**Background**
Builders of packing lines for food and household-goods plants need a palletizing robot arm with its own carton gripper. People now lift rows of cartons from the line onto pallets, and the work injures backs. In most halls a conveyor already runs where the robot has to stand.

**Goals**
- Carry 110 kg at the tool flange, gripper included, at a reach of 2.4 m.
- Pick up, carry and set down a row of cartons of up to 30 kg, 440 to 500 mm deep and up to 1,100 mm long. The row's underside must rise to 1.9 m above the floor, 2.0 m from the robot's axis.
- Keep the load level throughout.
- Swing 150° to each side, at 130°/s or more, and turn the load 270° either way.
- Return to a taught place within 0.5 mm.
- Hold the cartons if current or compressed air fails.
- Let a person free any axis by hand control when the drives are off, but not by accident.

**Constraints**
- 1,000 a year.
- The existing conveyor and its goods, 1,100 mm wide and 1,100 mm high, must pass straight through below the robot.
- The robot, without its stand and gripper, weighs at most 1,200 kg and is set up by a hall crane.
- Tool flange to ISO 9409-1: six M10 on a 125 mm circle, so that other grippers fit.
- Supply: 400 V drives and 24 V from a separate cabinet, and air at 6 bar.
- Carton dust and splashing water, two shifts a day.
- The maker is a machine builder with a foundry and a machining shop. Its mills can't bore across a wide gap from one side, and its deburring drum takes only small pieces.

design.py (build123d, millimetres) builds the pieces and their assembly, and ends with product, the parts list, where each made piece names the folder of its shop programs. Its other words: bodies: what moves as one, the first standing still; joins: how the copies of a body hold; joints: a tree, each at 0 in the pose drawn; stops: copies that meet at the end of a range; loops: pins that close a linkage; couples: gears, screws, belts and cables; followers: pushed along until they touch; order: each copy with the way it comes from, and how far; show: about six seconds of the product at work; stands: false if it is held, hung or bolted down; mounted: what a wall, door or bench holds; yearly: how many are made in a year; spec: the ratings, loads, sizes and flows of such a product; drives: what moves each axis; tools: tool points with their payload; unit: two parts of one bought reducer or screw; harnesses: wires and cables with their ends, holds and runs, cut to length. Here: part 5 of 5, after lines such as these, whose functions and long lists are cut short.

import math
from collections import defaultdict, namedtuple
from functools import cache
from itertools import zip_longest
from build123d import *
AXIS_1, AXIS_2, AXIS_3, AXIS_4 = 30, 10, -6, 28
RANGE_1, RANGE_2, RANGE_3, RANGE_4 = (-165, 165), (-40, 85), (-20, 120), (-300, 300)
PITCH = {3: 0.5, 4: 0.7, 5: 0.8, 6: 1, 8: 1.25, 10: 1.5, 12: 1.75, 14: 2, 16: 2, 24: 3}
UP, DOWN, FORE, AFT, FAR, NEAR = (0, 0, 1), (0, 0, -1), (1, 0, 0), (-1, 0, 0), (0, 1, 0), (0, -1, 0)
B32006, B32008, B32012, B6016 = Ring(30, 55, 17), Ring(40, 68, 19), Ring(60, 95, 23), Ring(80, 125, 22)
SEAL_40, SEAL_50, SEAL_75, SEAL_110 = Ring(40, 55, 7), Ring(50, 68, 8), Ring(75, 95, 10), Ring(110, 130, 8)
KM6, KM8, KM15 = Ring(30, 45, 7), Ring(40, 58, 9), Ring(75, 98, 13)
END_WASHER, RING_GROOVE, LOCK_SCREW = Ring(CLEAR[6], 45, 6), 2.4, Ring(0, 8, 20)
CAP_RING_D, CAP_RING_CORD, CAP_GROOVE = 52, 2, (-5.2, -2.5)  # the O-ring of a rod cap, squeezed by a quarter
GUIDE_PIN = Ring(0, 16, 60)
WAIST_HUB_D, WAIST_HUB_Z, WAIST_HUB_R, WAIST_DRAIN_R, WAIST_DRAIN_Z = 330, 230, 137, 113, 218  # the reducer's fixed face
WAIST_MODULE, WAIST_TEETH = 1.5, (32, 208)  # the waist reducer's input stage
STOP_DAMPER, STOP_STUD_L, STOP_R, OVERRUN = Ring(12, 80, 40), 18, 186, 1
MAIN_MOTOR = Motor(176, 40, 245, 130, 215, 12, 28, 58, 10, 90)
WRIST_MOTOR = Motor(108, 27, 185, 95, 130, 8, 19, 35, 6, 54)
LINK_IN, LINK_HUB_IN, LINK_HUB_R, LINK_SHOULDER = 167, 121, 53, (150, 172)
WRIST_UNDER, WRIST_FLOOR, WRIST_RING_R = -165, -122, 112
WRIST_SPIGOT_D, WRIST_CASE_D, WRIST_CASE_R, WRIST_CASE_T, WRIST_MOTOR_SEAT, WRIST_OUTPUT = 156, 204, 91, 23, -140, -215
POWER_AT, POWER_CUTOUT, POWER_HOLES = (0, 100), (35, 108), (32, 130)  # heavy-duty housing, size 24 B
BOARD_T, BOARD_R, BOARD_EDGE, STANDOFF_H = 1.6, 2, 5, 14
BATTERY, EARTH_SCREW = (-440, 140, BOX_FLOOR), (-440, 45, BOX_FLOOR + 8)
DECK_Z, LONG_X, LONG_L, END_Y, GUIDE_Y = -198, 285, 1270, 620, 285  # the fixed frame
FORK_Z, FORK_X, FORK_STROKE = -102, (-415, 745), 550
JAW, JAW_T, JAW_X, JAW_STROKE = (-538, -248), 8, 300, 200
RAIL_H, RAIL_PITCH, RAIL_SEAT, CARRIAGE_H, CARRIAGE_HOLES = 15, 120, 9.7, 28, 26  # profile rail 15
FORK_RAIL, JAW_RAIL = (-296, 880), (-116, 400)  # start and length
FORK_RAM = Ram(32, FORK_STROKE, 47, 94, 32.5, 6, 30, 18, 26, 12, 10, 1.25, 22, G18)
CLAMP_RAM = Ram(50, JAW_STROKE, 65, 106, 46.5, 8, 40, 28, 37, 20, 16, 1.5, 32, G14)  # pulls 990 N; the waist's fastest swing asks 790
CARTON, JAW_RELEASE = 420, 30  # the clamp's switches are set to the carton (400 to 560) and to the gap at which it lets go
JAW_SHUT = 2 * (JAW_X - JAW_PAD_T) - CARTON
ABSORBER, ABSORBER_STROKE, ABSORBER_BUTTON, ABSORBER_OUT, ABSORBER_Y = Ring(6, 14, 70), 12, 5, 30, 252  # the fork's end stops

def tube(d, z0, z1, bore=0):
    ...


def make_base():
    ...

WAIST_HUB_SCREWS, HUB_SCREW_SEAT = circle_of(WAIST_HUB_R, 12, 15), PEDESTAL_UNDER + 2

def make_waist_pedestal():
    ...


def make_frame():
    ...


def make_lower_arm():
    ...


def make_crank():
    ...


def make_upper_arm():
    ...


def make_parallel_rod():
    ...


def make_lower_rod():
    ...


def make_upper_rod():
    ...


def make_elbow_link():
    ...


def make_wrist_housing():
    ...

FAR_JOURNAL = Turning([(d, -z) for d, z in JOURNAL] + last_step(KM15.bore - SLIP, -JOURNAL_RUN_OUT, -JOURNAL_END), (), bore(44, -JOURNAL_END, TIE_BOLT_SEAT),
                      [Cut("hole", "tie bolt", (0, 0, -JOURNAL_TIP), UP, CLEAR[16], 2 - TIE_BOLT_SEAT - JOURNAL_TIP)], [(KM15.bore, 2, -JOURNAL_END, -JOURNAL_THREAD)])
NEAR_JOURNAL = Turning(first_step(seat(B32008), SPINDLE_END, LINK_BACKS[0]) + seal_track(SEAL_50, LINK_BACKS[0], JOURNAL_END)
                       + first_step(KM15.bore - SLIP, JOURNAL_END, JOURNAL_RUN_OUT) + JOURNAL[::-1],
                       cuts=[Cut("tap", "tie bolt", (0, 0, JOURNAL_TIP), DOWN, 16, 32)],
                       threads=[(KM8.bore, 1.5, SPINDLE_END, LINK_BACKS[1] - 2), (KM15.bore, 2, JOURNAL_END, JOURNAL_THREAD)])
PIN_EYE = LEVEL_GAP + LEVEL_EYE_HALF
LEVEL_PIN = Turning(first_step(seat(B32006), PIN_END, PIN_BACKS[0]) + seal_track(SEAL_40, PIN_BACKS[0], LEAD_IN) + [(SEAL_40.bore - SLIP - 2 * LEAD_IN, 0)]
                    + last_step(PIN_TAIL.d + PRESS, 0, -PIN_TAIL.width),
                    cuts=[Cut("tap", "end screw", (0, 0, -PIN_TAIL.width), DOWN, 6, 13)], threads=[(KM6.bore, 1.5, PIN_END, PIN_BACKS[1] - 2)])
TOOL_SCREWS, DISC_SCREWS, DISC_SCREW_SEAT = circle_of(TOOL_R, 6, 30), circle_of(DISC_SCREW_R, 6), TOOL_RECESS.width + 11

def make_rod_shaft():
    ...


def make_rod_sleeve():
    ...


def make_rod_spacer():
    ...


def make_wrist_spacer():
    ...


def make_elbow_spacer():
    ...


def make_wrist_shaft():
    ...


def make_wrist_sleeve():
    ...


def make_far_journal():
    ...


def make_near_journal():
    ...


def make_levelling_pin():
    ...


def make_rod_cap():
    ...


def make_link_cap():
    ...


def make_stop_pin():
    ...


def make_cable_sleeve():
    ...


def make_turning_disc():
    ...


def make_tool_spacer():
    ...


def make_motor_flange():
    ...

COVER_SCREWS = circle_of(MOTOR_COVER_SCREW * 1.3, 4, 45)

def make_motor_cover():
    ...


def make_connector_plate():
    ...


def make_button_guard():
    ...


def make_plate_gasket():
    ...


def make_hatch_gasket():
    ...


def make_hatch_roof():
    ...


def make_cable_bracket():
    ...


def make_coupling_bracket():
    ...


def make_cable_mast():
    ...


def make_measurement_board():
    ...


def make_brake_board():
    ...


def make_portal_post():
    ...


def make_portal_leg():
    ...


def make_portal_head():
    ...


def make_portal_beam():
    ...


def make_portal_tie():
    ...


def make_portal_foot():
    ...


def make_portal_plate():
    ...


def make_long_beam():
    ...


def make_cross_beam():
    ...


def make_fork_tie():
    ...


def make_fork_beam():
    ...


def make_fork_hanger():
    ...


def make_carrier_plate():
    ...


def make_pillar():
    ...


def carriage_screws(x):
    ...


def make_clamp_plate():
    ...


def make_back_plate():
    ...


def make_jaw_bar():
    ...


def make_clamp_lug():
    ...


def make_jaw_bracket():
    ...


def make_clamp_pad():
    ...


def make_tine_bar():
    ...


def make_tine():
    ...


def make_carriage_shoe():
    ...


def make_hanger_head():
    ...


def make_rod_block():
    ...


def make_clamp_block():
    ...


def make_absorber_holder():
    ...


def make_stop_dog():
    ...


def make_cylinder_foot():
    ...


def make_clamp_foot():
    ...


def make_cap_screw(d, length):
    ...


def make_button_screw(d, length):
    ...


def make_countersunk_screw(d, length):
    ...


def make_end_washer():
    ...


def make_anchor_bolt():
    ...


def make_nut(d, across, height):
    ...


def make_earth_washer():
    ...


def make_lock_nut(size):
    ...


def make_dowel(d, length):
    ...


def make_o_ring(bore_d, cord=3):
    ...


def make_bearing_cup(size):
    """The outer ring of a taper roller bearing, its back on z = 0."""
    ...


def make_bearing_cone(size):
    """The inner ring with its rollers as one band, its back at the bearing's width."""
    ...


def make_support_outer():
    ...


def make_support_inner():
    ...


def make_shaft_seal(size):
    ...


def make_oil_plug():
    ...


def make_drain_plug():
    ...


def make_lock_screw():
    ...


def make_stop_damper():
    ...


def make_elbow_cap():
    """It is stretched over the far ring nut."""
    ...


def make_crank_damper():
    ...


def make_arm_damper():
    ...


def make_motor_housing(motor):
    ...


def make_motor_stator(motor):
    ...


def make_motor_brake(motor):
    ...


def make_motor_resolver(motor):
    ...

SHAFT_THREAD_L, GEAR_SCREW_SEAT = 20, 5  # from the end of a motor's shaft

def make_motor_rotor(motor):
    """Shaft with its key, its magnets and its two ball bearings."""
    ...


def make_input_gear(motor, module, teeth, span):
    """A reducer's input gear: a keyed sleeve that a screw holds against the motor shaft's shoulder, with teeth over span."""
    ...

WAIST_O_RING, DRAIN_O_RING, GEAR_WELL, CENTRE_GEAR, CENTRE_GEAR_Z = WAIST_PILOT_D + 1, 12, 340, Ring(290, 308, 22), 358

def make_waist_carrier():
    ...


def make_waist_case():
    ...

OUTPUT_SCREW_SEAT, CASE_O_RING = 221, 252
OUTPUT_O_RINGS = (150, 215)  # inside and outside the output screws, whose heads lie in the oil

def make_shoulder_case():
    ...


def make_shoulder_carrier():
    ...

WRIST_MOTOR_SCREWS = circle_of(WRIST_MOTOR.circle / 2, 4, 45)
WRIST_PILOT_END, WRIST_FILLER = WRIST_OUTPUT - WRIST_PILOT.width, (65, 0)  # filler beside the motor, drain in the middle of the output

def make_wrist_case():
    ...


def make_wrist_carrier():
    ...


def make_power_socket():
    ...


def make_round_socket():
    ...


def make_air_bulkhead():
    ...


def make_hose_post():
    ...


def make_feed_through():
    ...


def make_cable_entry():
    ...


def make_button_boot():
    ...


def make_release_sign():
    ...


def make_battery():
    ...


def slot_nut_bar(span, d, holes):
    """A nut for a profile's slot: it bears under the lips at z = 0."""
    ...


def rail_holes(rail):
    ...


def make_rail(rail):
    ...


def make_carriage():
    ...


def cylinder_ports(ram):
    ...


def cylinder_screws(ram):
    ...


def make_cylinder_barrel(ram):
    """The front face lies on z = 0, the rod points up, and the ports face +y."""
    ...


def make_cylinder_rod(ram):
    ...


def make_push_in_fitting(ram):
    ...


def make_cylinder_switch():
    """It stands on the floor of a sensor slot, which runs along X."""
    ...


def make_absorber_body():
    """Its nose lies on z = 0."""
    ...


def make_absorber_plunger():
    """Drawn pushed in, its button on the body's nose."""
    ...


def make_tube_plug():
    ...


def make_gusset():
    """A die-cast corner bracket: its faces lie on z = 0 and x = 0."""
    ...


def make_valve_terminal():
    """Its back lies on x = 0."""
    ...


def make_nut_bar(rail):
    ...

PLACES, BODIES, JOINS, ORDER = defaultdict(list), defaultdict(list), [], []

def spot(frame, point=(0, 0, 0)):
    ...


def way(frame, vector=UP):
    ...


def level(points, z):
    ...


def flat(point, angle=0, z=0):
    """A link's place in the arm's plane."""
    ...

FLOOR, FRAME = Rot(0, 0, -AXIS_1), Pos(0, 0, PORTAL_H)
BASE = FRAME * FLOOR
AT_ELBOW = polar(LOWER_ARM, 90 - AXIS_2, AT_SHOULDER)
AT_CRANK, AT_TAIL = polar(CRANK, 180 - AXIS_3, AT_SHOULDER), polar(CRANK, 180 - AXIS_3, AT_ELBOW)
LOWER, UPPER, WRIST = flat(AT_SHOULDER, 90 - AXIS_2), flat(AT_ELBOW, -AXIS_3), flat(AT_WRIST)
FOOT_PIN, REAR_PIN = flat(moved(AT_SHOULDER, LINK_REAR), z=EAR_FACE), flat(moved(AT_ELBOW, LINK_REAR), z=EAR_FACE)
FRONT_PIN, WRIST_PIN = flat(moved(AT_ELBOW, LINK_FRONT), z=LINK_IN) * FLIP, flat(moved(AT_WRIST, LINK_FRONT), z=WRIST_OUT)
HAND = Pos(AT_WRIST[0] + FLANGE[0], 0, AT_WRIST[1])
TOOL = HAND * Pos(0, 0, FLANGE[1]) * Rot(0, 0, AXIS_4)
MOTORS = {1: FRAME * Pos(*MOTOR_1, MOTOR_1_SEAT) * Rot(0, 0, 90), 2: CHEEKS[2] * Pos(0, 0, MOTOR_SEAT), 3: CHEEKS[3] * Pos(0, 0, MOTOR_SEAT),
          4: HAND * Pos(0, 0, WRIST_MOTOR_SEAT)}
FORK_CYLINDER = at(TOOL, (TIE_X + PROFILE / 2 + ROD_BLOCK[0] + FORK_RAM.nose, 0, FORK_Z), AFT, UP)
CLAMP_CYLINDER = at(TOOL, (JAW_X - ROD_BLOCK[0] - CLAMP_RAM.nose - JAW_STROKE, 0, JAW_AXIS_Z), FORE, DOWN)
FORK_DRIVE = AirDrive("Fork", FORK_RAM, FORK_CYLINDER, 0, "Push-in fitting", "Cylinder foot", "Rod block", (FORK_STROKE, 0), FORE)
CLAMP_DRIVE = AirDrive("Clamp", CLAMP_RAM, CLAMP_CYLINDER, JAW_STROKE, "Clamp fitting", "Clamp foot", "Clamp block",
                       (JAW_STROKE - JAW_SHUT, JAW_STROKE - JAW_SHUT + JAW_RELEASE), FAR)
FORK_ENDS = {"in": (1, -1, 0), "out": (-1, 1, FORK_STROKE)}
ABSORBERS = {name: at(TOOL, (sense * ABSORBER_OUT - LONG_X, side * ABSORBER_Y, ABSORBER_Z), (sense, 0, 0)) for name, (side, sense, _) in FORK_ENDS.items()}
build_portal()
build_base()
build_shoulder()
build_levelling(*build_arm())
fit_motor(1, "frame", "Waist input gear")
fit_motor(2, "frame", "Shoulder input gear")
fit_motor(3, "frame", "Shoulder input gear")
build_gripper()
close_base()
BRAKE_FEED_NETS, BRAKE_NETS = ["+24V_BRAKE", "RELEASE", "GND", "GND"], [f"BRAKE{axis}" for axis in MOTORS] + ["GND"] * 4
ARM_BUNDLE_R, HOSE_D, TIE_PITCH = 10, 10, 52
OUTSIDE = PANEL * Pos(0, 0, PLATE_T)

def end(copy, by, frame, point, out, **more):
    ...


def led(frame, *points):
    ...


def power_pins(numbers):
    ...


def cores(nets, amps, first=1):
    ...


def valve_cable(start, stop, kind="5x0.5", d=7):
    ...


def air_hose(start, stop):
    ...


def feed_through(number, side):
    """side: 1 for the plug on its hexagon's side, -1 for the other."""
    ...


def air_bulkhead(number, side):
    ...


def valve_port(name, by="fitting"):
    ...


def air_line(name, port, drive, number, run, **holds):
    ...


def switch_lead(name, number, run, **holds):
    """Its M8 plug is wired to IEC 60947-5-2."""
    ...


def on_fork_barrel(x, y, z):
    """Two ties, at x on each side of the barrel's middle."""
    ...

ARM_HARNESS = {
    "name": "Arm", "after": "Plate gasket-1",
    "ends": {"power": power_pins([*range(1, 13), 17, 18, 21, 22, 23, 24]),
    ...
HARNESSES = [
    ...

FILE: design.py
    {"name": "Brake feed", "after": "Screw M3x8-1", "runs": [["socket", 150, "board"]],
     "ends": {"socket": power_pins(range(13, 17)), "board": {"board": "Brake board-1", "ref": "J1"}},
     "wires": [[net, f"socket.{a}", f"board.{b}", f"0.75 mm2 {colour}", amps] for net, a, b, colour, amps in cores(BRAKE_FEED_NETS, 3.2, 13)]},
    {"name": "Battery lead", "after": "Plate gasket-1", "runs": [{"via": ["battery", 290, *led(BASE, (-420, 110, 125), (-440, 70, 155), (-455, 140, 155)), "board"], "cover": "twisted"}],
     "ends": {"battery": end("Battery-1", "lead", BASE * Pos(*BATTERY), (0, 0, 36), UP), "board": {"board": "Measurement board-1", "ref": "J3"}},
     "wires": [["VBAT", "battery.1", "board.1", "0.25 mm2 red", 0.01], ["GND", "battery.2", "board.2", "0.25 mm2 black", 0.01]]},
    {"name": "Earth lead", "after": "Plate gasket-1", "runs": [["socket", 270, *led(BASE, (-485, -30, 44), (-480, -75, 40), (-440, -80, 40), (-432, -30, 41)), "base"]], "wires": [["PE", "socket.1", "base.1", "4 mm2 flex green-yellow"]],
     "ends": {"socket": end("Power socket-1", "ferrule", OUTSIDE * Pos(*POWER_AT), (0, -50, -14), DOWN), "base": end("Base-1", "ring M6", BASE, EARTH_SCREW, NEAR, row=UP)}},
    air_line("Fork in", "fork_b", FORK_DRIVE, 1, [105]),
    air_line("Fork out", "fork_a", FORK_DRIVE, 2, [265, "near", 230, "far", 230], **on_fork_barrel(110, FORK_RAM.square / 2 + 2, -10)),
    air_line("Clamp shut", "clamp_b", CLAMP_DRIVE, 1, [425, *led(TOOL, (-280, 100, -290))]),
    air_line("Clamp open", "clamp_a", CLAMP_DRIVE, 2, [130, *led(TOOL, (-300, 85, -290))]),
    switch_lead("Fork out switch", 1, [200, *led(TOOL, (-310, 100, -70))]),
    switch_lead("Fork in switch", 2, [295, *led(TOOL, (-290, 120, -75)), "near", 270, "far", 170], **on_fork_barrel(130, 10, FORK_RAM.square / 2 + 0.5)),
    switch_lead("Clamp shut switch", 3, [200, *led(TOOL, (-270, 140, -295))]),
    switch_lead("Clamp open switch", 4, [245, *led(TOOL, (-270, 170, -295))]),
    ARM_HARNESS,
    {"name": "Valve supply", "after": "@gripper", "runs": [["plate", 325, "beam", 495, *led(TOOL, (-255, 105, -85)), "valve"]],
     "ends": {"plate": air_bulkhead(3, -1), "valve": valve_port("air")},
     "holds": {"beam": {"tie": "Cross beam-3", "at": spot(TOOL, (60, 0, DECK_Z + HOSE_D / 2)), "along": way(TOOL, (-2, 1, 0))}},
     "cables": [air_hose("plate", "valve")]},
    {"name": "Valve lead", "after": "@gripper", "runs": [["plate", 525, *led(TOOL, (-140, 0, -155), (-245, 195, -75), (-300, 205, -65)), "valve"]],
     "ends": {"plate": feed_through(3, -1), "valve": valve_port("bus", "M12 5")}, "cables": [valve_cable("plate", "valve")]},
]


# ================================================================ the product
IRON, STEEL, SHAFT_STEEL, BEARING_STEEL = "ductile iron", "mild steel S235", "alloy steel 42CrMo4", "bearing steel 100Cr6"
ALLOY, PROFILE_ALLOY = "aluminium 6061-T6", "aluminium 6063-T6"
WHITE, ANODISED = "#e4e4de paint", "anodised aluminium"
# The speeds are the highest; the rated power is that at 2000 rpm, and at 3000 for the wrist.
MAIN_SERVO = "AC servo motor 5 kW, 400 V 14 A, 24 N m rated, 65 peak, 3800 rpm, with resolver, thermistor and 24 V brake"
WRIST_SERVO = "AC servo motor 1.9 kW, 400 V 4 A, 6 N m rated, 16 peak, 4200 rpm, with resolver, thermistor and 24 V brake"
WAIST_REDUCER = "hollow cycloidal reducer 150:1, 3100 N m rated, 7800 peak, with main bearings, seal, centre tube and input gear"
SHOULDER_REDUCER = "cycloidal reducer 171:1, 4400 N m rated, 11000 peak, with main bearings, seal and input gear"
WRIST_REDUCER = "cycloidal reducer 57:1, 410 N m rated, 1030 peak, with main bearings, seal and input gear"
FORK_AIR_CYLINDER = "ISO air cylinder 32 x 550, magnetic piston, air cushions, 483 N at 6 bar"
CLAMP_AIR_CYLINDER = "ISO air cylinder 50 x 200, magnetic piston, air cushions, 1178 N at 6 bar"
SHOCK_ABSORBER = "hydraulic shock absorber M14x1.5, stroke 12, 20 J, with return spring and dead stop"  # the fork brings 8 J, and its cylinder 6 J more
VALVE_TERMINAL = ("valve terminal, 24 V DC, IO-Link on an M12 plug, four M8 inputs: two 5/3 solenoid valves on double pilot check valves, "
                  "non-return valve and pressure switch at the inlet, silencers")
RATIOS, EFFICIENCY = {1: 150, 2: 171, 3: 171, 4: 57}, 0.8
ORIGIN = [(0, 0, 0)]
PAINTED_OVER = ("Screw M12x60", "Screw M12x35", "Screw M12x70", "Screw M5x30")


def made(folder, material, finish, threads=()):
    return {"folder": folder, "material": material, "finish": finish, **({"threads": threads} if threads else {})}


def bought(name, material, finish, grams, threads=()):
    return {"bought": name, "material": material, "finish": finish, "grams": grams, **({"threads": threads} if threads else {})}


def tapped(d, mouths, along, length, pitch=None, male=False):
    return [{"male": male, "d": d, "pitch": pitch or PITCH[d], "from": list(p), "to": list(Vector(*p) + Vector(along) * length)} for p in mouths]


def turned_threads(spec):
    return ([{"male": True, "d": d, "pitch": pitch, "from": [0, 0, a], "to": [0, 0, b]} for d, pitch, a, b in spec.threads]
            + [thread for cut in spec.cuts if cut.kind == "tap" for thread in tapped(cut.d, [cut.at], cut.out, -cut.depth)])


def shaft_thread(motor):
    return tapped(motor.end_screw, [(0, 0, -motor.shaft_l)], UP, SHAFT_THREAD_L)


def cylinder_threads(ram):
    return (tapped(ram.screw, level(cylinder_screws(ram), 0), DOWN, 16) + tapped(ram.screw, level(cylinder_screws(ram), -ram.dead - ram.stroke), UP, 16)
            + tapped(ram.port[0], cylinder_ports(ram), NEAR, 8, ram.port[1]))


def piston_thread(ram):
    return tapped(ram.thread, [(0, 0, ram.nose)], UP, ram.thread_l, ram.pitch, male=True)


def port_thread(ram):
    return tapped(ram.port[0], ORIGIN, DOWN, 6, ram.port[1], male=True)


CARRIAGE_THREADS = tapped(4, level(carriage_screws(0), CARRIAGE_H), DOWN, 6)


def hinge(name, on, moves, place, axis=FAR, limits=None, pose=0, **more):
    travel = {"range": [limit - pose for limit in limits]} if limits else {}
    return {"name": name, "type": "hinge", "on": on, "moves": moves, "at": spot(place), "axis": axis, **travel, **more}


def servo_drive(axis, kind, copy, rated, peak, speed):
    gain = RATIOS[axis] * EFFICIENCY
    return {"joint": f"axis {axis}", "by": [f"{kind} motor stator-{copy}", f"{kind} motor rotor-{copy}"], "rated": round(rated * gain), "peak": round(peak * gain),
            "speed": speed, "brake": True}


def reach(turn, lower, upper, flange):
    return {"axis 1": turn - AXIS_1, "axis 2": lower - AXIS_2, "axis 3": upper - AXIS_3, "axis 4": flange - AXIS_4}


def placed(piece, shape):
    return [place * shape for place in PLACES[piece]]


if __name__ == "__main__":
    assembly = Compound(children=[
        *placed("Portal foot", make_portal_foot()),  # Portal foot
        *placed("Portal post", make_portal_post()),  # Portal post
        *placed("Portal leg", make_portal_leg()),  # Portal leg
        *placed("Portal head", make_portal_head()),  # Portal head
        *placed("Portal beam", make_portal_beam()),  # Portal beam
        *placed("Portal tie", make_portal_tie()),  # Portal tie
        *placed("Portal plate", make_portal_plate()),  # Portal plate
        *placed("Base", make_base()),  # Base
        *placed("Waist pedestal", make_waist_pedestal()),  # Waist pedestal
        *placed("Frame", make_frame()),  # Frame
        *placed("Motor flange", make_motor_flange()),  # Motor flange
        *placed("Lower arm", make_lower_arm()),  # Lower arm
        *placed("Crank", make_crank()),  # Crank
        *placed("Upper arm", make_upper_arm()),  # Upper arm
        *placed("Parallel rod", make_parallel_rod()),  # Parallel rod
        *placed("Wrist housing", make_wrist_housing()),  # Wrist housing
        *placed("Elbow link", make_elbow_link()),  # Elbow link
        *placed("Lower rod", make_lower_rod()),  # Lower rod
        *placed("Upper rod", make_upper_rod()),  # Upper rod
        *placed("Motor cover", make_motor_cover()),  # Motor cover
        *placed("Rod shaft", make_rod_shaft()),  # Rod shaft
        *placed("Rod sleeve", make_rod_sleeve()),  # Rod sleeve
        *placed("Wrist shaft", make_wrist_shaft()),  # Wrist shaft
        *placed("Wrist sleeve", make_wrist_sleeve()),  # Wrist sleeve
        *placed("Levelling pin", make_levelling_pin()),  # Levelling pin
        *placed("Stop pin", make_stop_pin()),  # Stop pin
        *placed("Rod spacer", make_rod_spacer()),  # Rod spacer
        *placed("Wrist spacer", make_wrist_spacer()),  # Wrist spacer
        *placed("Elbow spacer", make_elbow_spacer()),  # Elbow spacer
        *placed("Far journal", make_far_journal()),  # Far journal
        *placed("Near journal", make_near_journal()),  # Near journal
        *placed("Turning disc", make_turning_disc()),  # Turning disc
        *placed("Rod cap", make_rod_cap()),  # Rod cap
        *placed("Link cap", make_link_cap()),  # Link cap
        *placed("Cable sleeve", make_cable_sleeve()),  # Cable sleeve
        *placed("Connector plate", make_connector_plate()),  # Connector plate
        *placed("Cable bracket", make_cable_bracket()),  # Cable bracket
        *placed("Coupling bracket", make_coupling_bracket()),  # Coupling bracket
        *placed("Button guard", make_button_guard()),  # Button guard

        *placed("Cylinder foot", make_cylinder_foot()),  # Cylinder foot
        *placed("Clamp foot", make_clamp_foot()),  # Clamp foot
        *placed("Cable mast", make_cable_mast()),  # Cable mast
        *placed("Hatch roof", make_hatch_roof()),  # Hatch roof
        *placed("Plate gasket", make_plate_gasket()),  # Plate gasket
        *placed("Hatch gasket", make_hatch_gasket()),  # Hatch gasket
        *placed("Measurement board", make_measurement_board()),  # Measurement board
        *placed("Brake board", make_brake_board()),  # Brake board
        *placed("Long beam", make_long_beam()),  # Long beam
        *placed("Cross beam", make_cross_beam()),  # Cross beam
        *placed("Fork tie", make_fork_tie()),  # Fork tie
        *placed("Fork beam", make_fork_beam()),  # Fork beam
        *placed("Fork hanger", make_fork_hanger()),  # Fork hanger
        *placed("Tine bar", make_tine_bar()),  # Tine bar
        *placed("Tool spacer", make_tool_spacer()),  # Tool spacer
        *placed("Carrier plate", make_carrier_plate()),  # Carrier plate
        *placed("Pillar", make_pillar()),  # Pillar
        *placed("Clamp plate", make_clamp_plate()),  # Clamp plate
        *placed("Back plate", make_back_plate()),  # Back plate
        *placed("Jaw bar", make_jaw_bar()),  # Jaw bar
        *placed("Jaw bracket", make_jaw_bracket()),  # Jaw bracket
        *placed("Hanger head", make_hanger_head()),  # Hanger head
        *placed("Carriage shoe", make_carriage_shoe()),  # Carriage shoe
        *placed("Clamp lug", make_clamp_lug()),  # Clamp lug
        *placed("Rod block", make_rod_block()),  # Rod block
        *placed("Clamp block", make_clamp_block()),  # Clamp block
        *placed("Absorber holder", make_absorber_holder()),  # Absorber holder
        *placed("Stop dog", make_stop_dog()),  # Stop dog
        *placed("Tine", make_tine()),  # Tine
        *placed("Clamp pad", make_clamp_pad()),  # Clamp pad
        *placed("Back pad", make_clamp_pad()),  # Back pad
        *placed("Waist reducer case", make_waist_case()),  # Waist reducer case
        *placed("Waist reducer carrier", make_waist_carrier()),  # Waist reducer carrier
        *placed("Waist input gear", make_input_gear(MAIN_MOTOR, WAIST_MODULE, WAIST_TEETH[0], (-MAIN_MOTOR.shaft_l, CENTRE_GEAR.width - MAIN_MOTOR.shaft_l))),  # Waist input gear
        *placed("Shoulder reducer case", make_shoulder_case()),  # Shoulder reducer case
        *placed("Shoulder reducer carrier", make_shoulder_carrier()),  # Shoulder reducer carrier
        *placed("Shoulder input gear", make_input_gear(MAIN_MOTOR, 2, 19, (-85, -62))),  # Shoulder input gear
        *placed("Wrist reducer case", make_wrist_case()),  # Wrist reducer case
        *placed("Wrist reducer carrier", make_wrist_carrier()),  # Wrist reducer carrier
        *placed("Wrist input gear", make_input_gear(WRIST_MOTOR, 1.5, 18, (-51, -38))),  # Wrist input gear
        *placed("Main motor housing", make_motor_housing(MAIN_MOTOR)),  # Main motor housing
        *placed("Main motor stator", make_motor_stator(MAIN_MOTOR)),  # Main motor stator
        *placed("Main motor brake", make_motor_brake(MAIN_MOTOR)),  # Main motor brake
        *placed("Main motor resolver", make_motor_resolver(MAIN_MOTOR)),  # Main motor resolver
        *placed("Main motor rotor", make_motor_rotor(MAIN_MOTOR)),  # Main motor rotor
        *placed("Wrist motor housing", make_motor_housing(WRIST_MOTOR)),  # Wrist motor housing
        *placed("Wrist motor stator", make_motor_stator(WRIST_MOTOR)),  # Wrist motor stator
        *placed("Wrist motor brake", make_motor_brake(WRIST_MOTOR)),  # Wrist motor brake
        *placed("Wrist motor resolver", make_motor_resolver(WRIST_MOTOR)),  # Wrist motor resolver
        *placed("Wrist motor rotor", make_motor_rotor(WRIST_MOTOR)),  # Wrist motor rotor
        *placed("Main motor O-ring", make_o_ring(MAIN_MOTOR.pilot + 2)),  # Main motor O-ring
        *placed("Wrist motor O-ring", make_o_ring(WRIST_MOTOR.pilot + 2)),  # Wrist motor O-ring
        *placed("Case O-ring", make_o_ring(CASE_O_RING)),  # Case O-ring
        *placed("Waist O-ring", make_o_ring(WAIST_O_RING)),  # Waist O-ring
        *placed("Drain O-ring", make_o_ring(DRAIN_O_RING)),  # Drain O-ring
        *placed("Cap O-ring", make_o_ring(CAP_RING_D, CAP_RING_CORD)),  # Cap O-ring
        *placed("Inner output O-ring", make_o_ring(OUTPUT_O_RINGS[0])),  # Inner output O-ring
        *placed("Outer output O-ring", make_o_ring(OUTPUT_O_RINGS[1])),  # Outer output O-ring
        *placed("Bearing cup 32006", make_bearing_cup(B32006)),  # Bearing cup 32006
        *placed("Bearing cone 32006", make_bearing_cone(B32006)),  # Bearing cone 32006
        *placed("Bearing cup 32008", make_bearing_cup(B32008)),  # Bearing cup 32008
        *placed("Bearing cone 32008", make_bearing_cone(B32008)),  # Bearing cone 32008
        *placed("Bearing cup 32012", make_bearing_cup(B32012)),  # Bearing cup 32012
        *placed("Bearing cone 32012", make_bearing_cone(B32012)),  # Bearing cone 32012
        *placed("Support bearing outer", make_support_outer()),  # Support bearing outer
        *placed("Support bearing inner", make_support_inner()),  # Support bearing inner
        *placed("Shaft seal 40", make_shaft_seal(SEAL_40)),  # Shaft seal 40
        *placed("Shaft seal 50", make_shaft_seal(SEAL_50)),  # Shaft seal 50
        *placed("Shaft seal 75", make_shaft_seal(SEAL_75)),  # Shaft seal 75
        *placed("Shaft seal 110", make_shaft_seal(SEAL_110)),  # Shaft seal 110
        *placed("Lock nut KM6", make_lock_nut(KM6)),  # Lock nut KM6
        *placed("Lock nut KM8", make_lock_nut(KM8)),  # Lock nut KM8
        *placed("Lock nut KM15", make_lock_nut(KM15)),  # Lock nut KM15
        *placed("Lock screw", make_lock_screw()),  # Lock screw
        *placed("End washer", make_end_washer()),  # End washer
        *placed("Countersunk screw M6x16", make_countersunk_screw(6, 16)),  # Countersunk screw M6x16
        *placed("Countersunk screw M6x35", make_countersunk_screw(6, 35)),  # Countersunk screw M6x35
        *placed("Anchor bolt", make_anchor_bolt()),  # Anchor bolt
        *placed("Anchor washer", tube(44, 0, 4, 25)),  # Anchor washer
        *placed("Gusset nut", make_nut(8, 13, 6.8)),  # Gusset nut
        *placed("Tie washer", tube(16, 0, 1.6, 8.4)),  # Tie washer
        *placed("Sleeve washer", tube(18, 0, 1.6, 6.4)),  # Sleeve washer
        *placed("Earth washer", make_earth_washer()),  # Earth washer
        *placed("Earth screw", make_cap_screw(6, 12)),  # Earth screw
        *placed("Pad screw", make_button_screw(4, 10)),  # Pad screw
        *placed("Elbow cap", make_elbow_cap()),  # Elbow cap
        *placed("Tube plug", make_tube_plug()),  # Tube plug
        *placed("Guide pin", make_dowel(GUIDE_PIN.d, GUIDE_PIN.width)),  # Guide pin
        *placed("Tool dowel", make_dowel(10, 50)),  # Tool dowel
        *placed("Oil plug", make_oil_plug()),  # Oil plug
        *placed("Drain plug", make_drain_plug()),  # Drain plug
        *placed("Stop damper", make_stop_damper()),  # Stop damper
        *placed("Arm damper", make_arm_damper()),  # Arm damper
        *placed("Crank damper", make_crank_damper()),  # Crank damper
        *placed("Power socket", make_power_socket()),  # Power socket
        *placed("Round socket", make_round_socket()),  # Round socket
        *placed("Socket nut", make_nut(20, 24, 3)),  # Socket nut
        *placed("Air bulkhead", make_air_bulkhead()),  # Air bulkhead
        *placed("Bulkhead nut", make_nut(16, 19, 2.8)),  # Bulkhead nut
        *placed("Feed-through", make_feed_through()),  # Feed-through
        *placed("Cable entry", make_cable_entry()),  # Cable entry
        *placed("Hose post", make_hose_post()),  # Hose post
        *placed("Standoff", tube(4.2, 0, STANDOFF_H, 3)),  # Standoff
        *placed("Button boot", make_button_boot()),  # Button boot
        *placed("Release sign", make_release_sign()),  # Release sign
        *placed("Battery", make_battery()),  # Battery
        *placed("Slot nut", slot_nut_bar((-6, 14), 8, [0])),  # Slot nut
        *placed("Fork nut bar", make_nut_bar(FORK_RAIL)),  # Fork nut bar
        *placed("Fork rail", make_rail(FORK_RAIL)),  # Fork rail
        *placed("Fork carriage", make_carriage()),  # Fork carriage
        *placed("Fork cylinder", make_cylinder_barrel(FORK_RAM)),  # Fork cylinder
        *placed("Fork cylinder rod", make_cylinder_rod(FORK_RAM)),  # Fork cylinder rod
        *placed("Clamp nut bar", make_nut_bar(JAW_RAIL)),  # Clamp nut bar
        *placed("Clamp rail", make_rail(JAW_RAIL)),  # Clamp rail
        *placed("Clamp carriage", make_carriage()),  # Clamp carriage
        *placed("Clamp cylinder", make_cylinder_barrel(CLAMP_RAM)),  # Clamp cylinder
        *placed("Clamp cylinder rod", make_cylinder_rod(CLAMP_RAM)),  # Clamp cylinder rod
        *placed("Push-in fitting", make_push_in_fitting(FORK_RAM)),  # Push-in fitting
        *placed("Clamp fitting", make_push_in_fitting(CLAMP_RAM)),  # Clamp fitting
        *placed("Cylinder switch", make_cylinder_switch()),  # Cylinder switch
        *placed("Shock absorber", make_absorber_body()),  # Shock absorber
        *placed("Shock absorber plunger", make_absorber_plunger()),  # Shock absorber plunger
        *placed("Absorber nut", make_nut(ABSORBER.d, 17, 5)),  # Absorber nut
        *placed("Gusset", make_gusset()),  # Gusset
        *placed("Valve terminal", make_valve_terminal()),  # Valve terminal
        *placed("Screw M3x8", make_cap_screw(3, 8)),  # Screw M3x8
        *placed("Screw M4x8", make_cap_screw(4, 8)),  # Screw M4x8
        *placed("Screw M4x12", make_cap_screw(4, 12)),  # Screw M4x12
        *placed("Screw M4x16", make_cap_screw(4, 16)),  # Screw M4x16
        *placed("Screw M4x20", make_cap_screw(4, 20)),  # Screw M4x20
        *placed("Screw M5x30", make_cap_screw(5, 30)),  # Screw M5x30
        *placed("Screw M6x12", make_cap_screw(6, 12)),  # Screw M6x12
        *placed("Screw M6x16", make_cap_screw(6, 16)),  # Screw M6x16
        *placed("Screw M8x12", make_cap_screw(8, 12)),  # Screw M8x12
        *placed("Screw M8x14", make_cap_screw(8, 14)),  # Screw M8x14
        *placed("Screw M8x16", make_cap_screw(8, 16)),  # Screw M8x16
        *placed("Screw M8x20", make_cap_screw(8, 20)),  # Screw M8x20
        *placed("Screw M8x25", make_cap_screw(8, 25)),  # Screw M8x25
        *placed("Screw M8x30", make_cap_screw(8, 30)),  # Screw M8x30
        *placed("Screw M8x40", make_cap_screw(8, 40)),  # Screw M8x40
        *placed("Screw M8x50", make_cap_screw(8, 50)),  # Screw M8x50
        *placed("Screw M8x80", make_cap_screw(8, 80)),  # Screw M8x80
        *placed("Screw M10x20", make_cap_screw(10, 20)),  # Screw M10x20
        *placed("Screw M10x25", make_cap_screw(10, 25)),  # Screw M10x25
        *placed("Screw M10x30", make_cap_screw(10, 30)),  # Screw M10x30
        *placed("Screw M10x60", make_cap_screw(10, 60)),  # Screw M10x60
        *placed("Screw M12x30", make_cap_screw(12, 30)),  # Screw M12x30
        *placed("Screw M12x35", make_cap_screw(12, 35)),  # Screw M12x35
        *placed("Screw M12x40", make_cap_screw(12, 40)),  # Screw M12x40
        *placed("Screw M12x45", make_cap_screw(12, 45)),  # Screw M12x45
        *placed("Screw M12x60", make_cap_screw(12, 60)),  # Screw M12x60
        *placed("Screw M12x70", make_cap_screw(12, 70)),  # Screw M12x70
        *placed("Screw M16x45", make_cap_screw(16, 45)),  # Screw M16x45
        *placed("Screw M16x130", make_cap_screw(16, 130)),  # Screw M16x130
        *placed("Screw M16x140", make_cap_screw(16, 140)),  # Screw M16x140
    ])

product = {
    "name": "Four-axis palletizing robot, 110 kg at 2.4 m, on a portal, with a carton gripper",
    "yearly": 1000,
    "pieces": {
        "Portal foot": made("portal_foot", STEEL, WHITE),
        "Portal post": made("portal_post", STEEL, WHITE),
        "Portal leg": made("portal_leg", STEEL, WHITE),
        "Portal head": made("portal_head", STEEL, WHITE),
        "Portal beam": made("portal_beam", STEEL, WHITE),
        "Portal tie": made("portal_tie", STEEL, WHITE),
        "Portal plate": made("portal_plate", STEEL, WHITE),
        "Base": made("base", IRON, WHITE),
        "Waist pedestal": made("waist_pedestal", IRON, WHITE),
        "Frame": made("frame", IRON, WHITE),
        "Motor flange": made("motor_flange", IRON, WHITE),
        "Lower arm": made("lower_arm", IRON, WHITE),
        "Crank": made("crank", IRON, WHITE),
        "Upper arm": made("upper_arm", IRON, WHITE),
        "Parallel rod": made("parallel_rod", IRON, WHITE),
        "Wrist housing": made("wrist_housing", IRON, WHITE),
        "Elbow link": made("elbow_link", IRON, WHITE),
        "Lower rod": made("lower_rod", IRON, WHITE),
        "Upper rod": made("upper_rod", IRON, WHITE),
        "Motor cover": made("motor_cover", "aluminium A380", WHITE),
        "Rod shaft": made("rod_shaft", SHAFT_STEEL, WHITE),
        "Rod sleeve": made("rod_sleeve", SHAFT_STEEL, WHITE),
        "Wrist shaft": made("wrist_shaft", SHAFT_STEEL, WHITE),
        "Wrist sleeve": made("wrist_sleeve", SHAFT_STEEL, WHITE),
        "Levelling pin": made("levelling_pin", SHAFT_STEEL, WHITE, turned_threads(LEVEL_PIN)),
        "Stop pin": made("stop_pin", SHAFT_STEEL, WHITE),
        "Rod spacer": made("rod_spacer", SHAFT_STEEL, "blackened steel"),
        "Wrist spacer": made("wrist_spacer", SHAFT_STEEL, "blackened steel"),
        "Elbow spacer": made("elbow_spacer", SHAFT_STEEL, "blackened steel"),
        "Far journal": made("far_journal", SHAFT_STEEL, "blackened steel", turned_threads(FAR_JOURNAL)),
        "Near journal": made("near_journal", SHAFT_STEEL, "blackened steel", turned_threads(NEAR_JOURNAL)),
        "Turning disc": made("turning_disc", SHAFT_STEEL, "blackened steel"),
        "Rod cap": made("rod_cap", ALLOY, WHITE),
        "Link cap": made("link_cap", ALLOY, WHITE),
        "Cable sleeve": made("cable_sleeve", "acetal (POM)", "black plastic"),
        "Connector plate": made("connector_plate", STEEL, "zinc steel"),
        "Cable bracket": made("cable_bracket", STEEL, "zinc steel"),
        "Coupling bracket": made("coupling_bracket", STEEL, "zinc steel"),
        "Button guard": made("button_guard", ALLOY, ANODISED),
        "Cylinder foot": made("cylinder_foot", STEEL, "zinc steel"),
        "Clamp foot": made("clamp_foot", STEEL, "zinc steel"),
        "Cable mast": made("cable_mast", STEEL, WHITE),
        "Hatch roof": made("hatch_roof", "galvanised steel DX51D", "zinc steel"),
        "Plate gasket": made("plate_gasket", "foam", "black rubber"),
        "Hatch gasket": made("hatch_gasket", "foam", "black rubber"),
        "Measurement board": made("measurement_board", "FR4", "green plastic"),
        "Brake board": made("brake_board", "FR4", "green plastic"),
        "Long beam": made("long_beam", PROFILE_ALLOY, ANODISED),
        "Cross beam": made("cross_beam", PROFILE_ALLOY, ANODISED),
        "Fork tie": made("fork_tie", PROFILE_ALLOY, ANODISED),
        "Fork beam": made("fork_beam", PROFILE_ALLOY, ANODISED),
        "Fork hanger": made("fork_hanger", PROFILE_ALLOY, ANODISED),
        "Tine bar": made("tine_bar", PROFILE_ALLOY, ANODISED),
        "Tool spacer": made("tool_spacer", ALLOY, ANODISED),
        "Carrier plate": made("carrier_plate", ALLOY, ANODISED),
        "Pillar": made("pillar", ALLOY, ANODISED),
        "Clamp plate": made("clamp_plate", ALLOY, ANODISED),
        "Back plate": made("back_plate", ALLOY, ANODISED),
        "Jaw bar": made("jaw_bar", ALLOY, ANODISED),
        "Jaw bracket": made("jaw_bracket", ALLOY, ANODISED),
        "Hanger head": made("hanger_head", ALLOY, ANODISED),
        "Carriage shoe": made("carriage_shoe", ALLOY, ANODISED),
        "Clamp lug": made("clamp_lug", ALLOY, ANODISED),
        "Rod block": made("rod_block", ALLOY, ANODISED),
        "Clamp block": made("clamp_block", ALLOY, ANODISED),
        "Absorber holder": made("absorber_holder", ALLOY, ANODISED),
        "Stop dog": made("stop_dog", ALLOY, ANODISED),
        "Tine": made("tine", "aluminium 7075-T6", ANODISED),
        "Clamp pad": made("clamp_pad", "rubber NR", "#10222a rubber"),
        "Back pad": made("clamp_pad", "rubber NR", "#a9ab9c rubber"),
        "Waist reducer case": bought(WAIST_REDUCER, "steel", WHITE, 44000),
        "Waist reducer carrier": bought(WAIST_REDUCER, "steel", "ground steel", 56000, tapped(16, level(WAIST_HUB_SCREWS, WAIST_HUB_Z), UP, 30)),
        "Waist input gear": bought(WAIST_REDUCER, "steel", "ground steel", 520),
        "Shoulder reducer case": bought(SHOULDER_REDUCER, "steel", "blackened steel", 17000),
        "Shoulder reducer carrier": bought(SHOULDER_REDUCER, "steel", "ground steel", 37500),
        "Shoulder input gear": bought(SHOULDER_REDUCER, "steel", "ground steel", 520),
        "Wrist reducer case": bought(WRIST_REDUCER, "steel", WHITE, 5200, tapped(8, level(WRIST_MOTOR_SCREWS, WRIST_MOTOR_SEAT), DOWN, 16) + tapped(12, [(*WRIST_FILLER, WRIST_MOTOR_SEAT)], DOWN, 16, 1.5)),
        "Wrist reducer carrier": bought(WRIST_REDUCER, "steel", "blackened steel", 5400, tapped(10, level(DISC_SCREWS, WRIST_PILOT_END), UP, 20) + tapped(12, [(0, 0, WRIST_PILOT_END)], UP, 16, 1.5)),
        "Wrist input gear": bought(WRIST_REDUCER, "steel", "ground steel", 160),
        "Main motor housing": bought(MAIN_SERVO, "aluminium", WHITE, 5500, tapped(5, level(COVER_SCREWS, MAIN_MOTOR.length), DOWN, 13)),
        "Main motor stator": bought(MAIN_SERVO, "steel", "copper", 11000),
        "Main motor brake": bought(MAIN_SERVO, "steel", "blackened steel", 2400),
        "Main motor resolver": bought(MAIN_SERVO, "steel", "zinc steel", 300),
        "Main motor rotor": bought(MAIN_SERVO, "steel", "ground steel", 6300, shaft_thread(MAIN_MOTOR)),
        "Wrist motor housing": bought(WRIST_SERVO, "aluminium", WHITE, 1500),
        "Wrist motor stator": bought(WRIST_SERVO, "steel", "copper", 3000),
        "Wrist motor brake": bought(WRIST_SERVO, "steel", "blackened steel", 650),
        "Wrist motor resolver": bought(WRIST_SERVO, "steel", "zinc steel", 150),
        "Wrist motor rotor": bought(WRIST_SERVO, "steel", "ground steel", 1700, shaft_thread(WRIST_MOTOR)),
        "Main motor O-ring": {"bought": "ORING 132x3"},
        "Wrist motor O-ring": {"bought": "ORING 97x3"},
        "Case O-ring": {"bought": "ORING 252x3"},
        "Waist O-ring": {"bought": "ORING 415x3"},
        "Drain O-ring": {"bought": "ORING 12x3"},
        "Cap O-ring": {"bought": f"ORING {CAP_RING_D}x{CAP_RING_CORD}"},
        "Inner output O-ring": {"bought": "ORING 150x3"},
        "Outer output O-ring": {"bought": "ORING 215x3"},
        "Bearing cup 32006": bought("taper roller bearing 32006, 30 x 55 x 17", BEARING_STEEL, "ground steel", 56),
        "Bearing cone 32006": bought("taper roller bearing 32006, 30 x 55 x 17", BEARING_STEEL, "ground steel", 114),
        "Bearing cup 32008": bought("taper roller bearing 32008, 40 x 68 x 19", BEARING_STEEL, "ground steel", 89),
        "Bearing cone 32008": bought("taper roller bearing 32008, 40 x 68 x 19", BEARING_STEEL, "ground steel", 181),
        "Bearing cup 32012": bought("taper roller bearing 32012, 60 x 95 x 23", BEARING_STEEL, "ground steel", 195),
        "Bearing cone 32012": bought("taper roller bearing 32012, 60 x 95 x 23", BEARING_STEEL, "ground steel", 395),
        "Support bearing outer": bought("ball bearing 6016-2RS C3, 80 x 125 x 22", BEARING_STEEL, "ground steel", 380),
        "Support bearing inner": bought("ball bearing 6016-2RS C3, 80 x 125 x 22", BEARING_STEEL, "ground steel", 490),
        "Shaft seal 40": bought("rotary shaft seal 40 x 55 x 7, type A, nbr", "rubber NBR", "black rubber", 12),
        "Shaft seal 50": bought("rotary shaft seal 50 x 68 x 8, type A, nbr", "rubber NBR", "black rubber", 20),
        "Shaft seal 75": bought("rotary shaft seal 75 x 95 x 10, type A, nbr", "rubber NBR", "black rubber", 40),
        "Shaft seal 110": bought("rotary shaft seal 110 x 130 x 8, type A, nbr", "rubber NBR", "black rubber", 50),
        "Lock nut KM6": bought("slotted bearing nut KM6, M30x1.5", "steel", "blackened steel", 43, tapped(KM6.bore, ORIGIN, UP, KM6.width, 1.5)),
        "Lock nut KM8": bought("slotted bearing nut KM8, M40x1.5", "steel", "blackened steel", 85, tapped(KM8.bore, ORIGIN, UP, KM8.width, 1.5)),
        "Lock nut KM15": bought("slotted bearing nut KM15, M75x2", "steel", "blackened steel", 290, tapped(KM15.bore, ORIGIN, UP, KM15.width, 2)),
        "Lock screw": bought("socket set screw M8x20, cup point", "steel", "blackened steel", 6, tapped(LOCK_SCREW.d, ORIGIN, DOWN, LOCK_SCREW.width, male=True)),
        "End washer": bought("countersunk shaft end disc 45 x 6 for M6", "steel", WHITE, 70),
        "Countersunk screw M6x16": {"bought": "ISO10642 M6x16", "finish": WHITE},
        "Countersunk screw M6x35": {"bought": "ISO10642 M6x35", "finish": WHITE},
        "Anchor bolt": {"bought": "ISO4017 M24x80"},
        "Anchor washer": {"bought": "ISO7089 M24"},
        "Gusset nut": {"bought": "ISO4032 M8"},
        "Tie washer": {"bought": "ISO7089 M8"},
        "Sleeve washer": bought("large washer 6.4 x 18 x 1.6", "steel", "zinc steel", 3),
        "Earth washer": bought("serrated lock washer DIN6798 A 6.4", "spring steel", "zinc steel", 0.4),
        "Earth screw": {"bought": "ISO4762 M6x12", "finish": "zinc steel"},
        "Pad screw": {"bought": "ISO7380 M4x10", "finish": "zinc steel"},
        "Elbow cap": bought("push-on end cap for a diameter of 98, 19 high", "rubber EPDM", "#e4e4de rubber", 50),
        "Tube plug": bought("ribbed end plug for rectangular tube 60 x 50 x 4", "PE", "black plastic", 15),
        "Guide pin": {"bought": "ISO2338 16x60"},
        "Tool dowel": {"bought": "ISO2338 10x50"},
        "Oil plug": bought("screw plug DIN908 M12x1.5, steel, with bonded seal", "steel", "blackened steel", 14, tapped(12, ORIGIN, DOWN, 12, 1.5, male=True)),
        "Drain plug": bought("hexagon taper plug DIN909 M12x1.5, steel", "steel", "blackened steel", 19, tapped(12, [(0, 0, 2)], DOWN, 12, 1.5, male=True)),
        "Stop damper": bought("polyurethane buffer 80 x 40, 90 Shore A, 800 J, on a steel plate, stud M12", "TPU", "black rubber", 430,
                              tapped(STOP_DAMPER.bore, ORIGIN, DOWN, STOP_STUD_L, male=True)),
        "Arm damper": bought("polyurethane block buffer 130 x 80 x 60, 90 Shore A, on a steel plate, two sunk holes for M10", "TPU", WHITE, 1150),
        "Crank damper": bought("polyurethane block buffer 90 x 34 x 40, 65 Shore D, 700 J, on a steel plate, two sunk holes for M6", "TPU", "black rubber", 230),
        "Power socket": bought("heavy-duty panel connector, 24 poles and earth, 500 V 16 A, terminals to 4 mm2, earth terminal to 6 mm2", "aluminium", "grey paint", 320),
        "Round socket": bought("circular panel connector M23, 12 poles, 160 V 7 A, M20x1.5", "brass", "nickel", 60, tapped(20, ORIGIN, DOWN, 14, 1.5, male=True)),
        "Socket nut": bought("hex lock nut M20x1.5, 24 across flats, 3 high", "brass", "nickel", 5, tapped(20, ORIGIN, UP, 3, 1.5)),
        "Air bulkhead": bought("push-in bulkhead union for hose 10, M16x1.5, 10 bar", "brass", "nickel", 40, tapped(16, ORIGIN, DOWN, 18, 1.5, male=True)),
        "Bulkhead nut": bought("hex lock nut M16x1.5, 19 across flats, 2.8 high", "brass", "nickel", 3, tapped(16, ORIGIN, UP, 2.8, 1.5)),
        "Feed-through": bought("panel feed-through connector M12, 5 poles, 60 V 4 A, M16x1.5", "brass", "nickel", 35, tapped(16, ORIGIN, DOWN, 13, 1.5, male=True)),
        "Cable entry": bought("split cable entry frame 147 x 68 with rubber inserts and gasket, IP67", "PA6", "black plastic", 160),
        "Hose post": bought("hexagon spacer M6 x 100, 10 across flats", "steel", "blackened steel", 68, tapped(6, ORIGIN, DOWN, 10, 1, male=True)),
        "Standoff": {"bought": "STANDOFF M3x14"},
        "Button boot": bought("sealing boot with plunger for a 10 hole", "silicone", "black rubber", 1),
        "Release sign": bought("printed sign 110 x 40 x 1, self-adhesive: 'Arm drops. Sling it before freeing axis 2 or 3'", "aluminium", "#f2c300 paint", 12),
        "Battery": bought("lithium battery pack 3.6 V 17 Ah, fused, in a holder with leads", "ABS", "black plastic", 140),
        "Slot nut": bought("T-slot nut for profile, slot 8, M8", "steel", "zinc steel", 11, tapped(8, [(0, 0, 1.2)], DOWN, 7.6)),
        "Fork nut bar": bought("T-slot nut bar, slot 8, M4, for a rail 880 long", "steel", "zinc steel", 560, tapped(4, [(x, 0, 1.2) for x in rail_holes(FORK_RAIL)], DOWN, 7.6)),
        "Fork rail": bought("profile rail and carriage 15, standard, 880 long, 11.4 kN", BEARING_STEEL, "ground steel", 1280),
        "Fork carriage": bought("profile rail and carriage 15, standard, 880 long, 11.4 kN", BEARING_STEEL, "ground steel", 180, CARRIAGE_THREADS),
        "Fork cylinder": bought(FORK_AIR_CYLINDER, "aluminium", ANODISED, 1500, cylinder_threads(FORK_RAM)),
        "Fork cylinder rod": bought(FORK_AIR_CYLINDER, "steel", "chrome", 590, piston_thread(FORK_RAM)),
        "Clamp nut bar": bought("T-slot nut bar, slot 8, M4, for a rail 400 long", "steel", "zinc steel", 245, tapped(4, [(x, 0, 1.2) for x in rail_holes(JAW_RAIL)], DOWN, 7.6)),
        "Clamp rail": bought("profile rail 15 with two standard carriages, 400 long, 11.4 kN each", BEARING_STEEL, "ground steel", 580),
        "Clamp carriage": bought("profile rail 15 with two standard carriages, 400 long, 11.4 kN each", BEARING_STEEL, "ground steel", 180, CARRIAGE_THREADS),
        "Clamp cylinder": bought(CLAMP_AIR_CYLINDER, "aluminium", ANODISED, 1450, cylinder_threads(CLAMP_RAM)),
        "Clamp cylinder rod": bought(CLAMP_AIR_CYLINDER, "steel", "chrome", 865, piston_thread(CLAMP_RAM)),
        "Push-in fitting": bought("push-in fitting G1/8 for hose 6, with throttle", "brass", "nickel", 14, port_thread(FORK_RAM)),
        "Clamp fitting": bought("push-in fitting G1/4 for hose 6, with throttle", "brass", "nickel", 26, port_thread(CLAMP_RAM)),
        "Cylinder switch": bought("magnetic cylinder switch with slot clip, 24 V PNP, lead with M8 plug", "PA6", "black plastic", 2),
        "Shock absorber": bought(SHOCK_ABSORBER, "steel", "blackened steel", 55, tapped(ABSORBER.d, ORIGIN, DOWN, ABSORBER.width, 1.5, male=True)),
        "Shock absorber plunger": bought(SHOCK_ABSORBER, "steel", "chrome", 14),
        "Absorber nut": bought("hex lock nut M14x1.5, 17 across flats, 5 high", "steel", "blackened steel", 4, tapped(ABSORBER.d, ORIGIN, UP, 5, 1.5)),
        "Gusset": bought("die-cast corner bracket 58 x 58 for profile 30", "aluminium", "aluminium", 68),
        "Valve terminal": bought(VALVE_TERMINAL, "aluminium", "#1b2636 plastic", 950),

        **{piece: {"bought": piece.replace("Screw", "ISO4762"), "finish": WHITE if piece in PAINTED_OVER else "blackened steel"} for piece in PLACES if piece.startswith("Screw")},
    },
    "bodies": dict(BODIES),
    # "glue" on a nut or rod is locking compound. The screws (class 12.9 at the drives) and the piston rods have it too
    "joins": JOINS,
    "joints": [
        hinge("axis 1", "base", "frame", FRAME, UP, RANGE_1, AXIS_1),
        # The controller also keeps the angle between the arms within 25 to 155 degrees, and the gripper clear of frame and portal.
        hinge("axis 2", "frame", "lower arm", LOWER, FAR, RANGE_2, AXIS_2, after={"axis 3": sum(RANGE_2) / 2 - AXIS_3}),
        hinge("axis 3", "frame", "crank", LOWER, FAR, RANGE_3, AXIS_3, after={"axis 2": sum(RANGE_3) / 2 - AXIS_2}),
        hinge("elbow", "lower arm", "upper arm", UPPER),
        hinge("crank pin", "crank", "parallel rod", flat(AT_CRANK)),
        hinge("link pivot", "lower arm", "elbow link", flat(AT_ELBOW, z=sum(LINK_SHOULDER) / 2)),
        hinge("lower rod foot", "frame", "lower rod", FOOT_PIN * Pos(0, 0, PIN_EYE)),
        hinge("upper rod foot", "elbow link", "upper rod", FRONT_PIN * Pos(0, 0, PIN_EYE)),
        hinge("wrist pivot", "upper arm", "wrist", WRIST),
        hinge("axis 4", "wrist", "flange", HAND * Pos(0, 0, WRIST_UNDER - WRIST_CASE_T), UP, RANGE_4, AXIS_4),
        *[hinge(f"motor {axis}", "wrist" if axis == 4 else "frame", f"rotor {axis}", place, way(place)) for axis, place in MOTORS.items()],
        {"name": "fork", "type": "slide", "on": "flange", "moves": "fork", "at": spot(FORK_CYLINDER), "axis": way(TOOL, AFT), "range": [0, FORK_STROKE]},
        {"name": "clamp", "type": "slide", "on": "flange", "moves": "clamp", "at": spot(CLAMP_CYLINDER), "axis": way(TOOL, AFT), "range": [0, JAW_STROKE]},
        *[{"name": f"absorber {name}", "type": "slide", "on": "flange", "moves": f"plunger {name}", "at": spot(ABSORBERS[name]), "axis": way(ABSORBERS[name]),
           "range": [-ABSORBER_STROKE, 0] if travel else [0, ABSORBER_STROKE]} for name, (_, _, travel) in FORK_ENDS.items()],
    ],
    "loops": [
        {"between": ["parallel rod", "upper arm"], "at": spot(flat(AT_TAIL)), "axis": FAR},
        {"between": ["lower rod", "elbow link"], "at": spot(REAR_PIN, (0, 0, PIN_EYE)), "axis": FAR},
        {"between": ["upper rod", "wrist"], "at": spot(WRIST_PIN, (0, 0, PIN_EYE)), "axis": FAR},
    ],
    "stops": [*[{"joint": "fork", "at": travel, "between": ["Fork cylinder rod-1", "Fork cylinder-1"]} for travel in (0, FORK_STROKE)],
              *[{"joint": "clamp", "at": travel, "between": ["Clamp cylinder rod-1", "Clamp cylinder-1"]} for travel in (0, JAW_STROKE)]],
    "followers": [{"joint": f"absorber {name}", "between": [f"Shock absorber plunger-{k}", f"Stop dog-{k}"], "toward": 1} for k, name in enumerate(FORK_ENDS, 1)],
    "couples": [{"follows": f"motor {axis}", "drive": f"axis {axis}", "ratio": sense * RATIOS[axis], "unit": True,
                 "between": [f"{joint} input gear-{copy}", f"{joint} reducer carrier-{copy}"]}
                for axis, joint, copy, sense in ((1, "Waist", 1, -1), (2, "Shoulder", 1, 1), (3, "Shoulder", 2, -1), (4, "Wrist", 1, 1))],
    "drives": [  # at full reach and payload, weight asks 2,800 N m of axis 2 and 1,750 of axis 3; a cylinder pulls with "rated" and pushes with "peak"
        servo_drive(1, "Main", 1, 24, 65, 145), servo_drive(2, "Main", 2, 24, 65, 110), servo_drive(3, "Main", 3, 24, 65, 120), servo_drive(4, "Wrist", 1, 6, 16, 400),
        {"joint": "fork", "by": ["Fork cylinder-1", "Fork cylinder rod-1"], "rated": 415, "peak": 483, "speed": 800},
        {"joint": "clamp", "by": ["Clamp cylinder-1", "Clamp cylinder rod-1"], "rated": 990, "peak": 1178, "speed": 500},
    ],
    "tools": [{"on": "Turning disc-1", "at": spot(TOOL), "payload_kg": 110}],
    "harnesses": HARNESSES,
    "order": ORDER,
    "show": [
        {"move": {**reach(0, 42, 66, 0), "fork": FORK_STROKE}, "seconds": 1.3},
        {"move": {"fork": 0, "clamp": JAW_SHUT}, "seconds": 0.8},
        {"move": reach(0, 18, 22, 0), "seconds": 0.8},
        {"move": reach(-90, 30, 28, -90), "seconds": 1.2},
        {"move": reach(-100, 58, 54, -180), "seconds": 0.9},
        {"move": {"fork": FORK_STROKE, "clamp": JAW_SHUT - JAW_RELEASE}, "seconds": 0.8},
        {"move": reach(-90, 25, 15, -120), "seconds": 0.7},
        {"move": {**reach(AXIS_1, AXIS_2, AXIS_3, AXIS_4), "fork": 0, "clamp": 0}, "seconds": 1.3},
    ],
    "stands": False,
    "mounted": [f"Portal foot-{k}" for k in (1, 2, 3, 4)],
    "spec": {"grams": (925 + 500 + 67) * 1000, "mates": [["Turning disc-1", "PCD 125"]], "loads": [{"on": "Turning disc-1", "newtons": 1080, "way": DOWN}]},
}
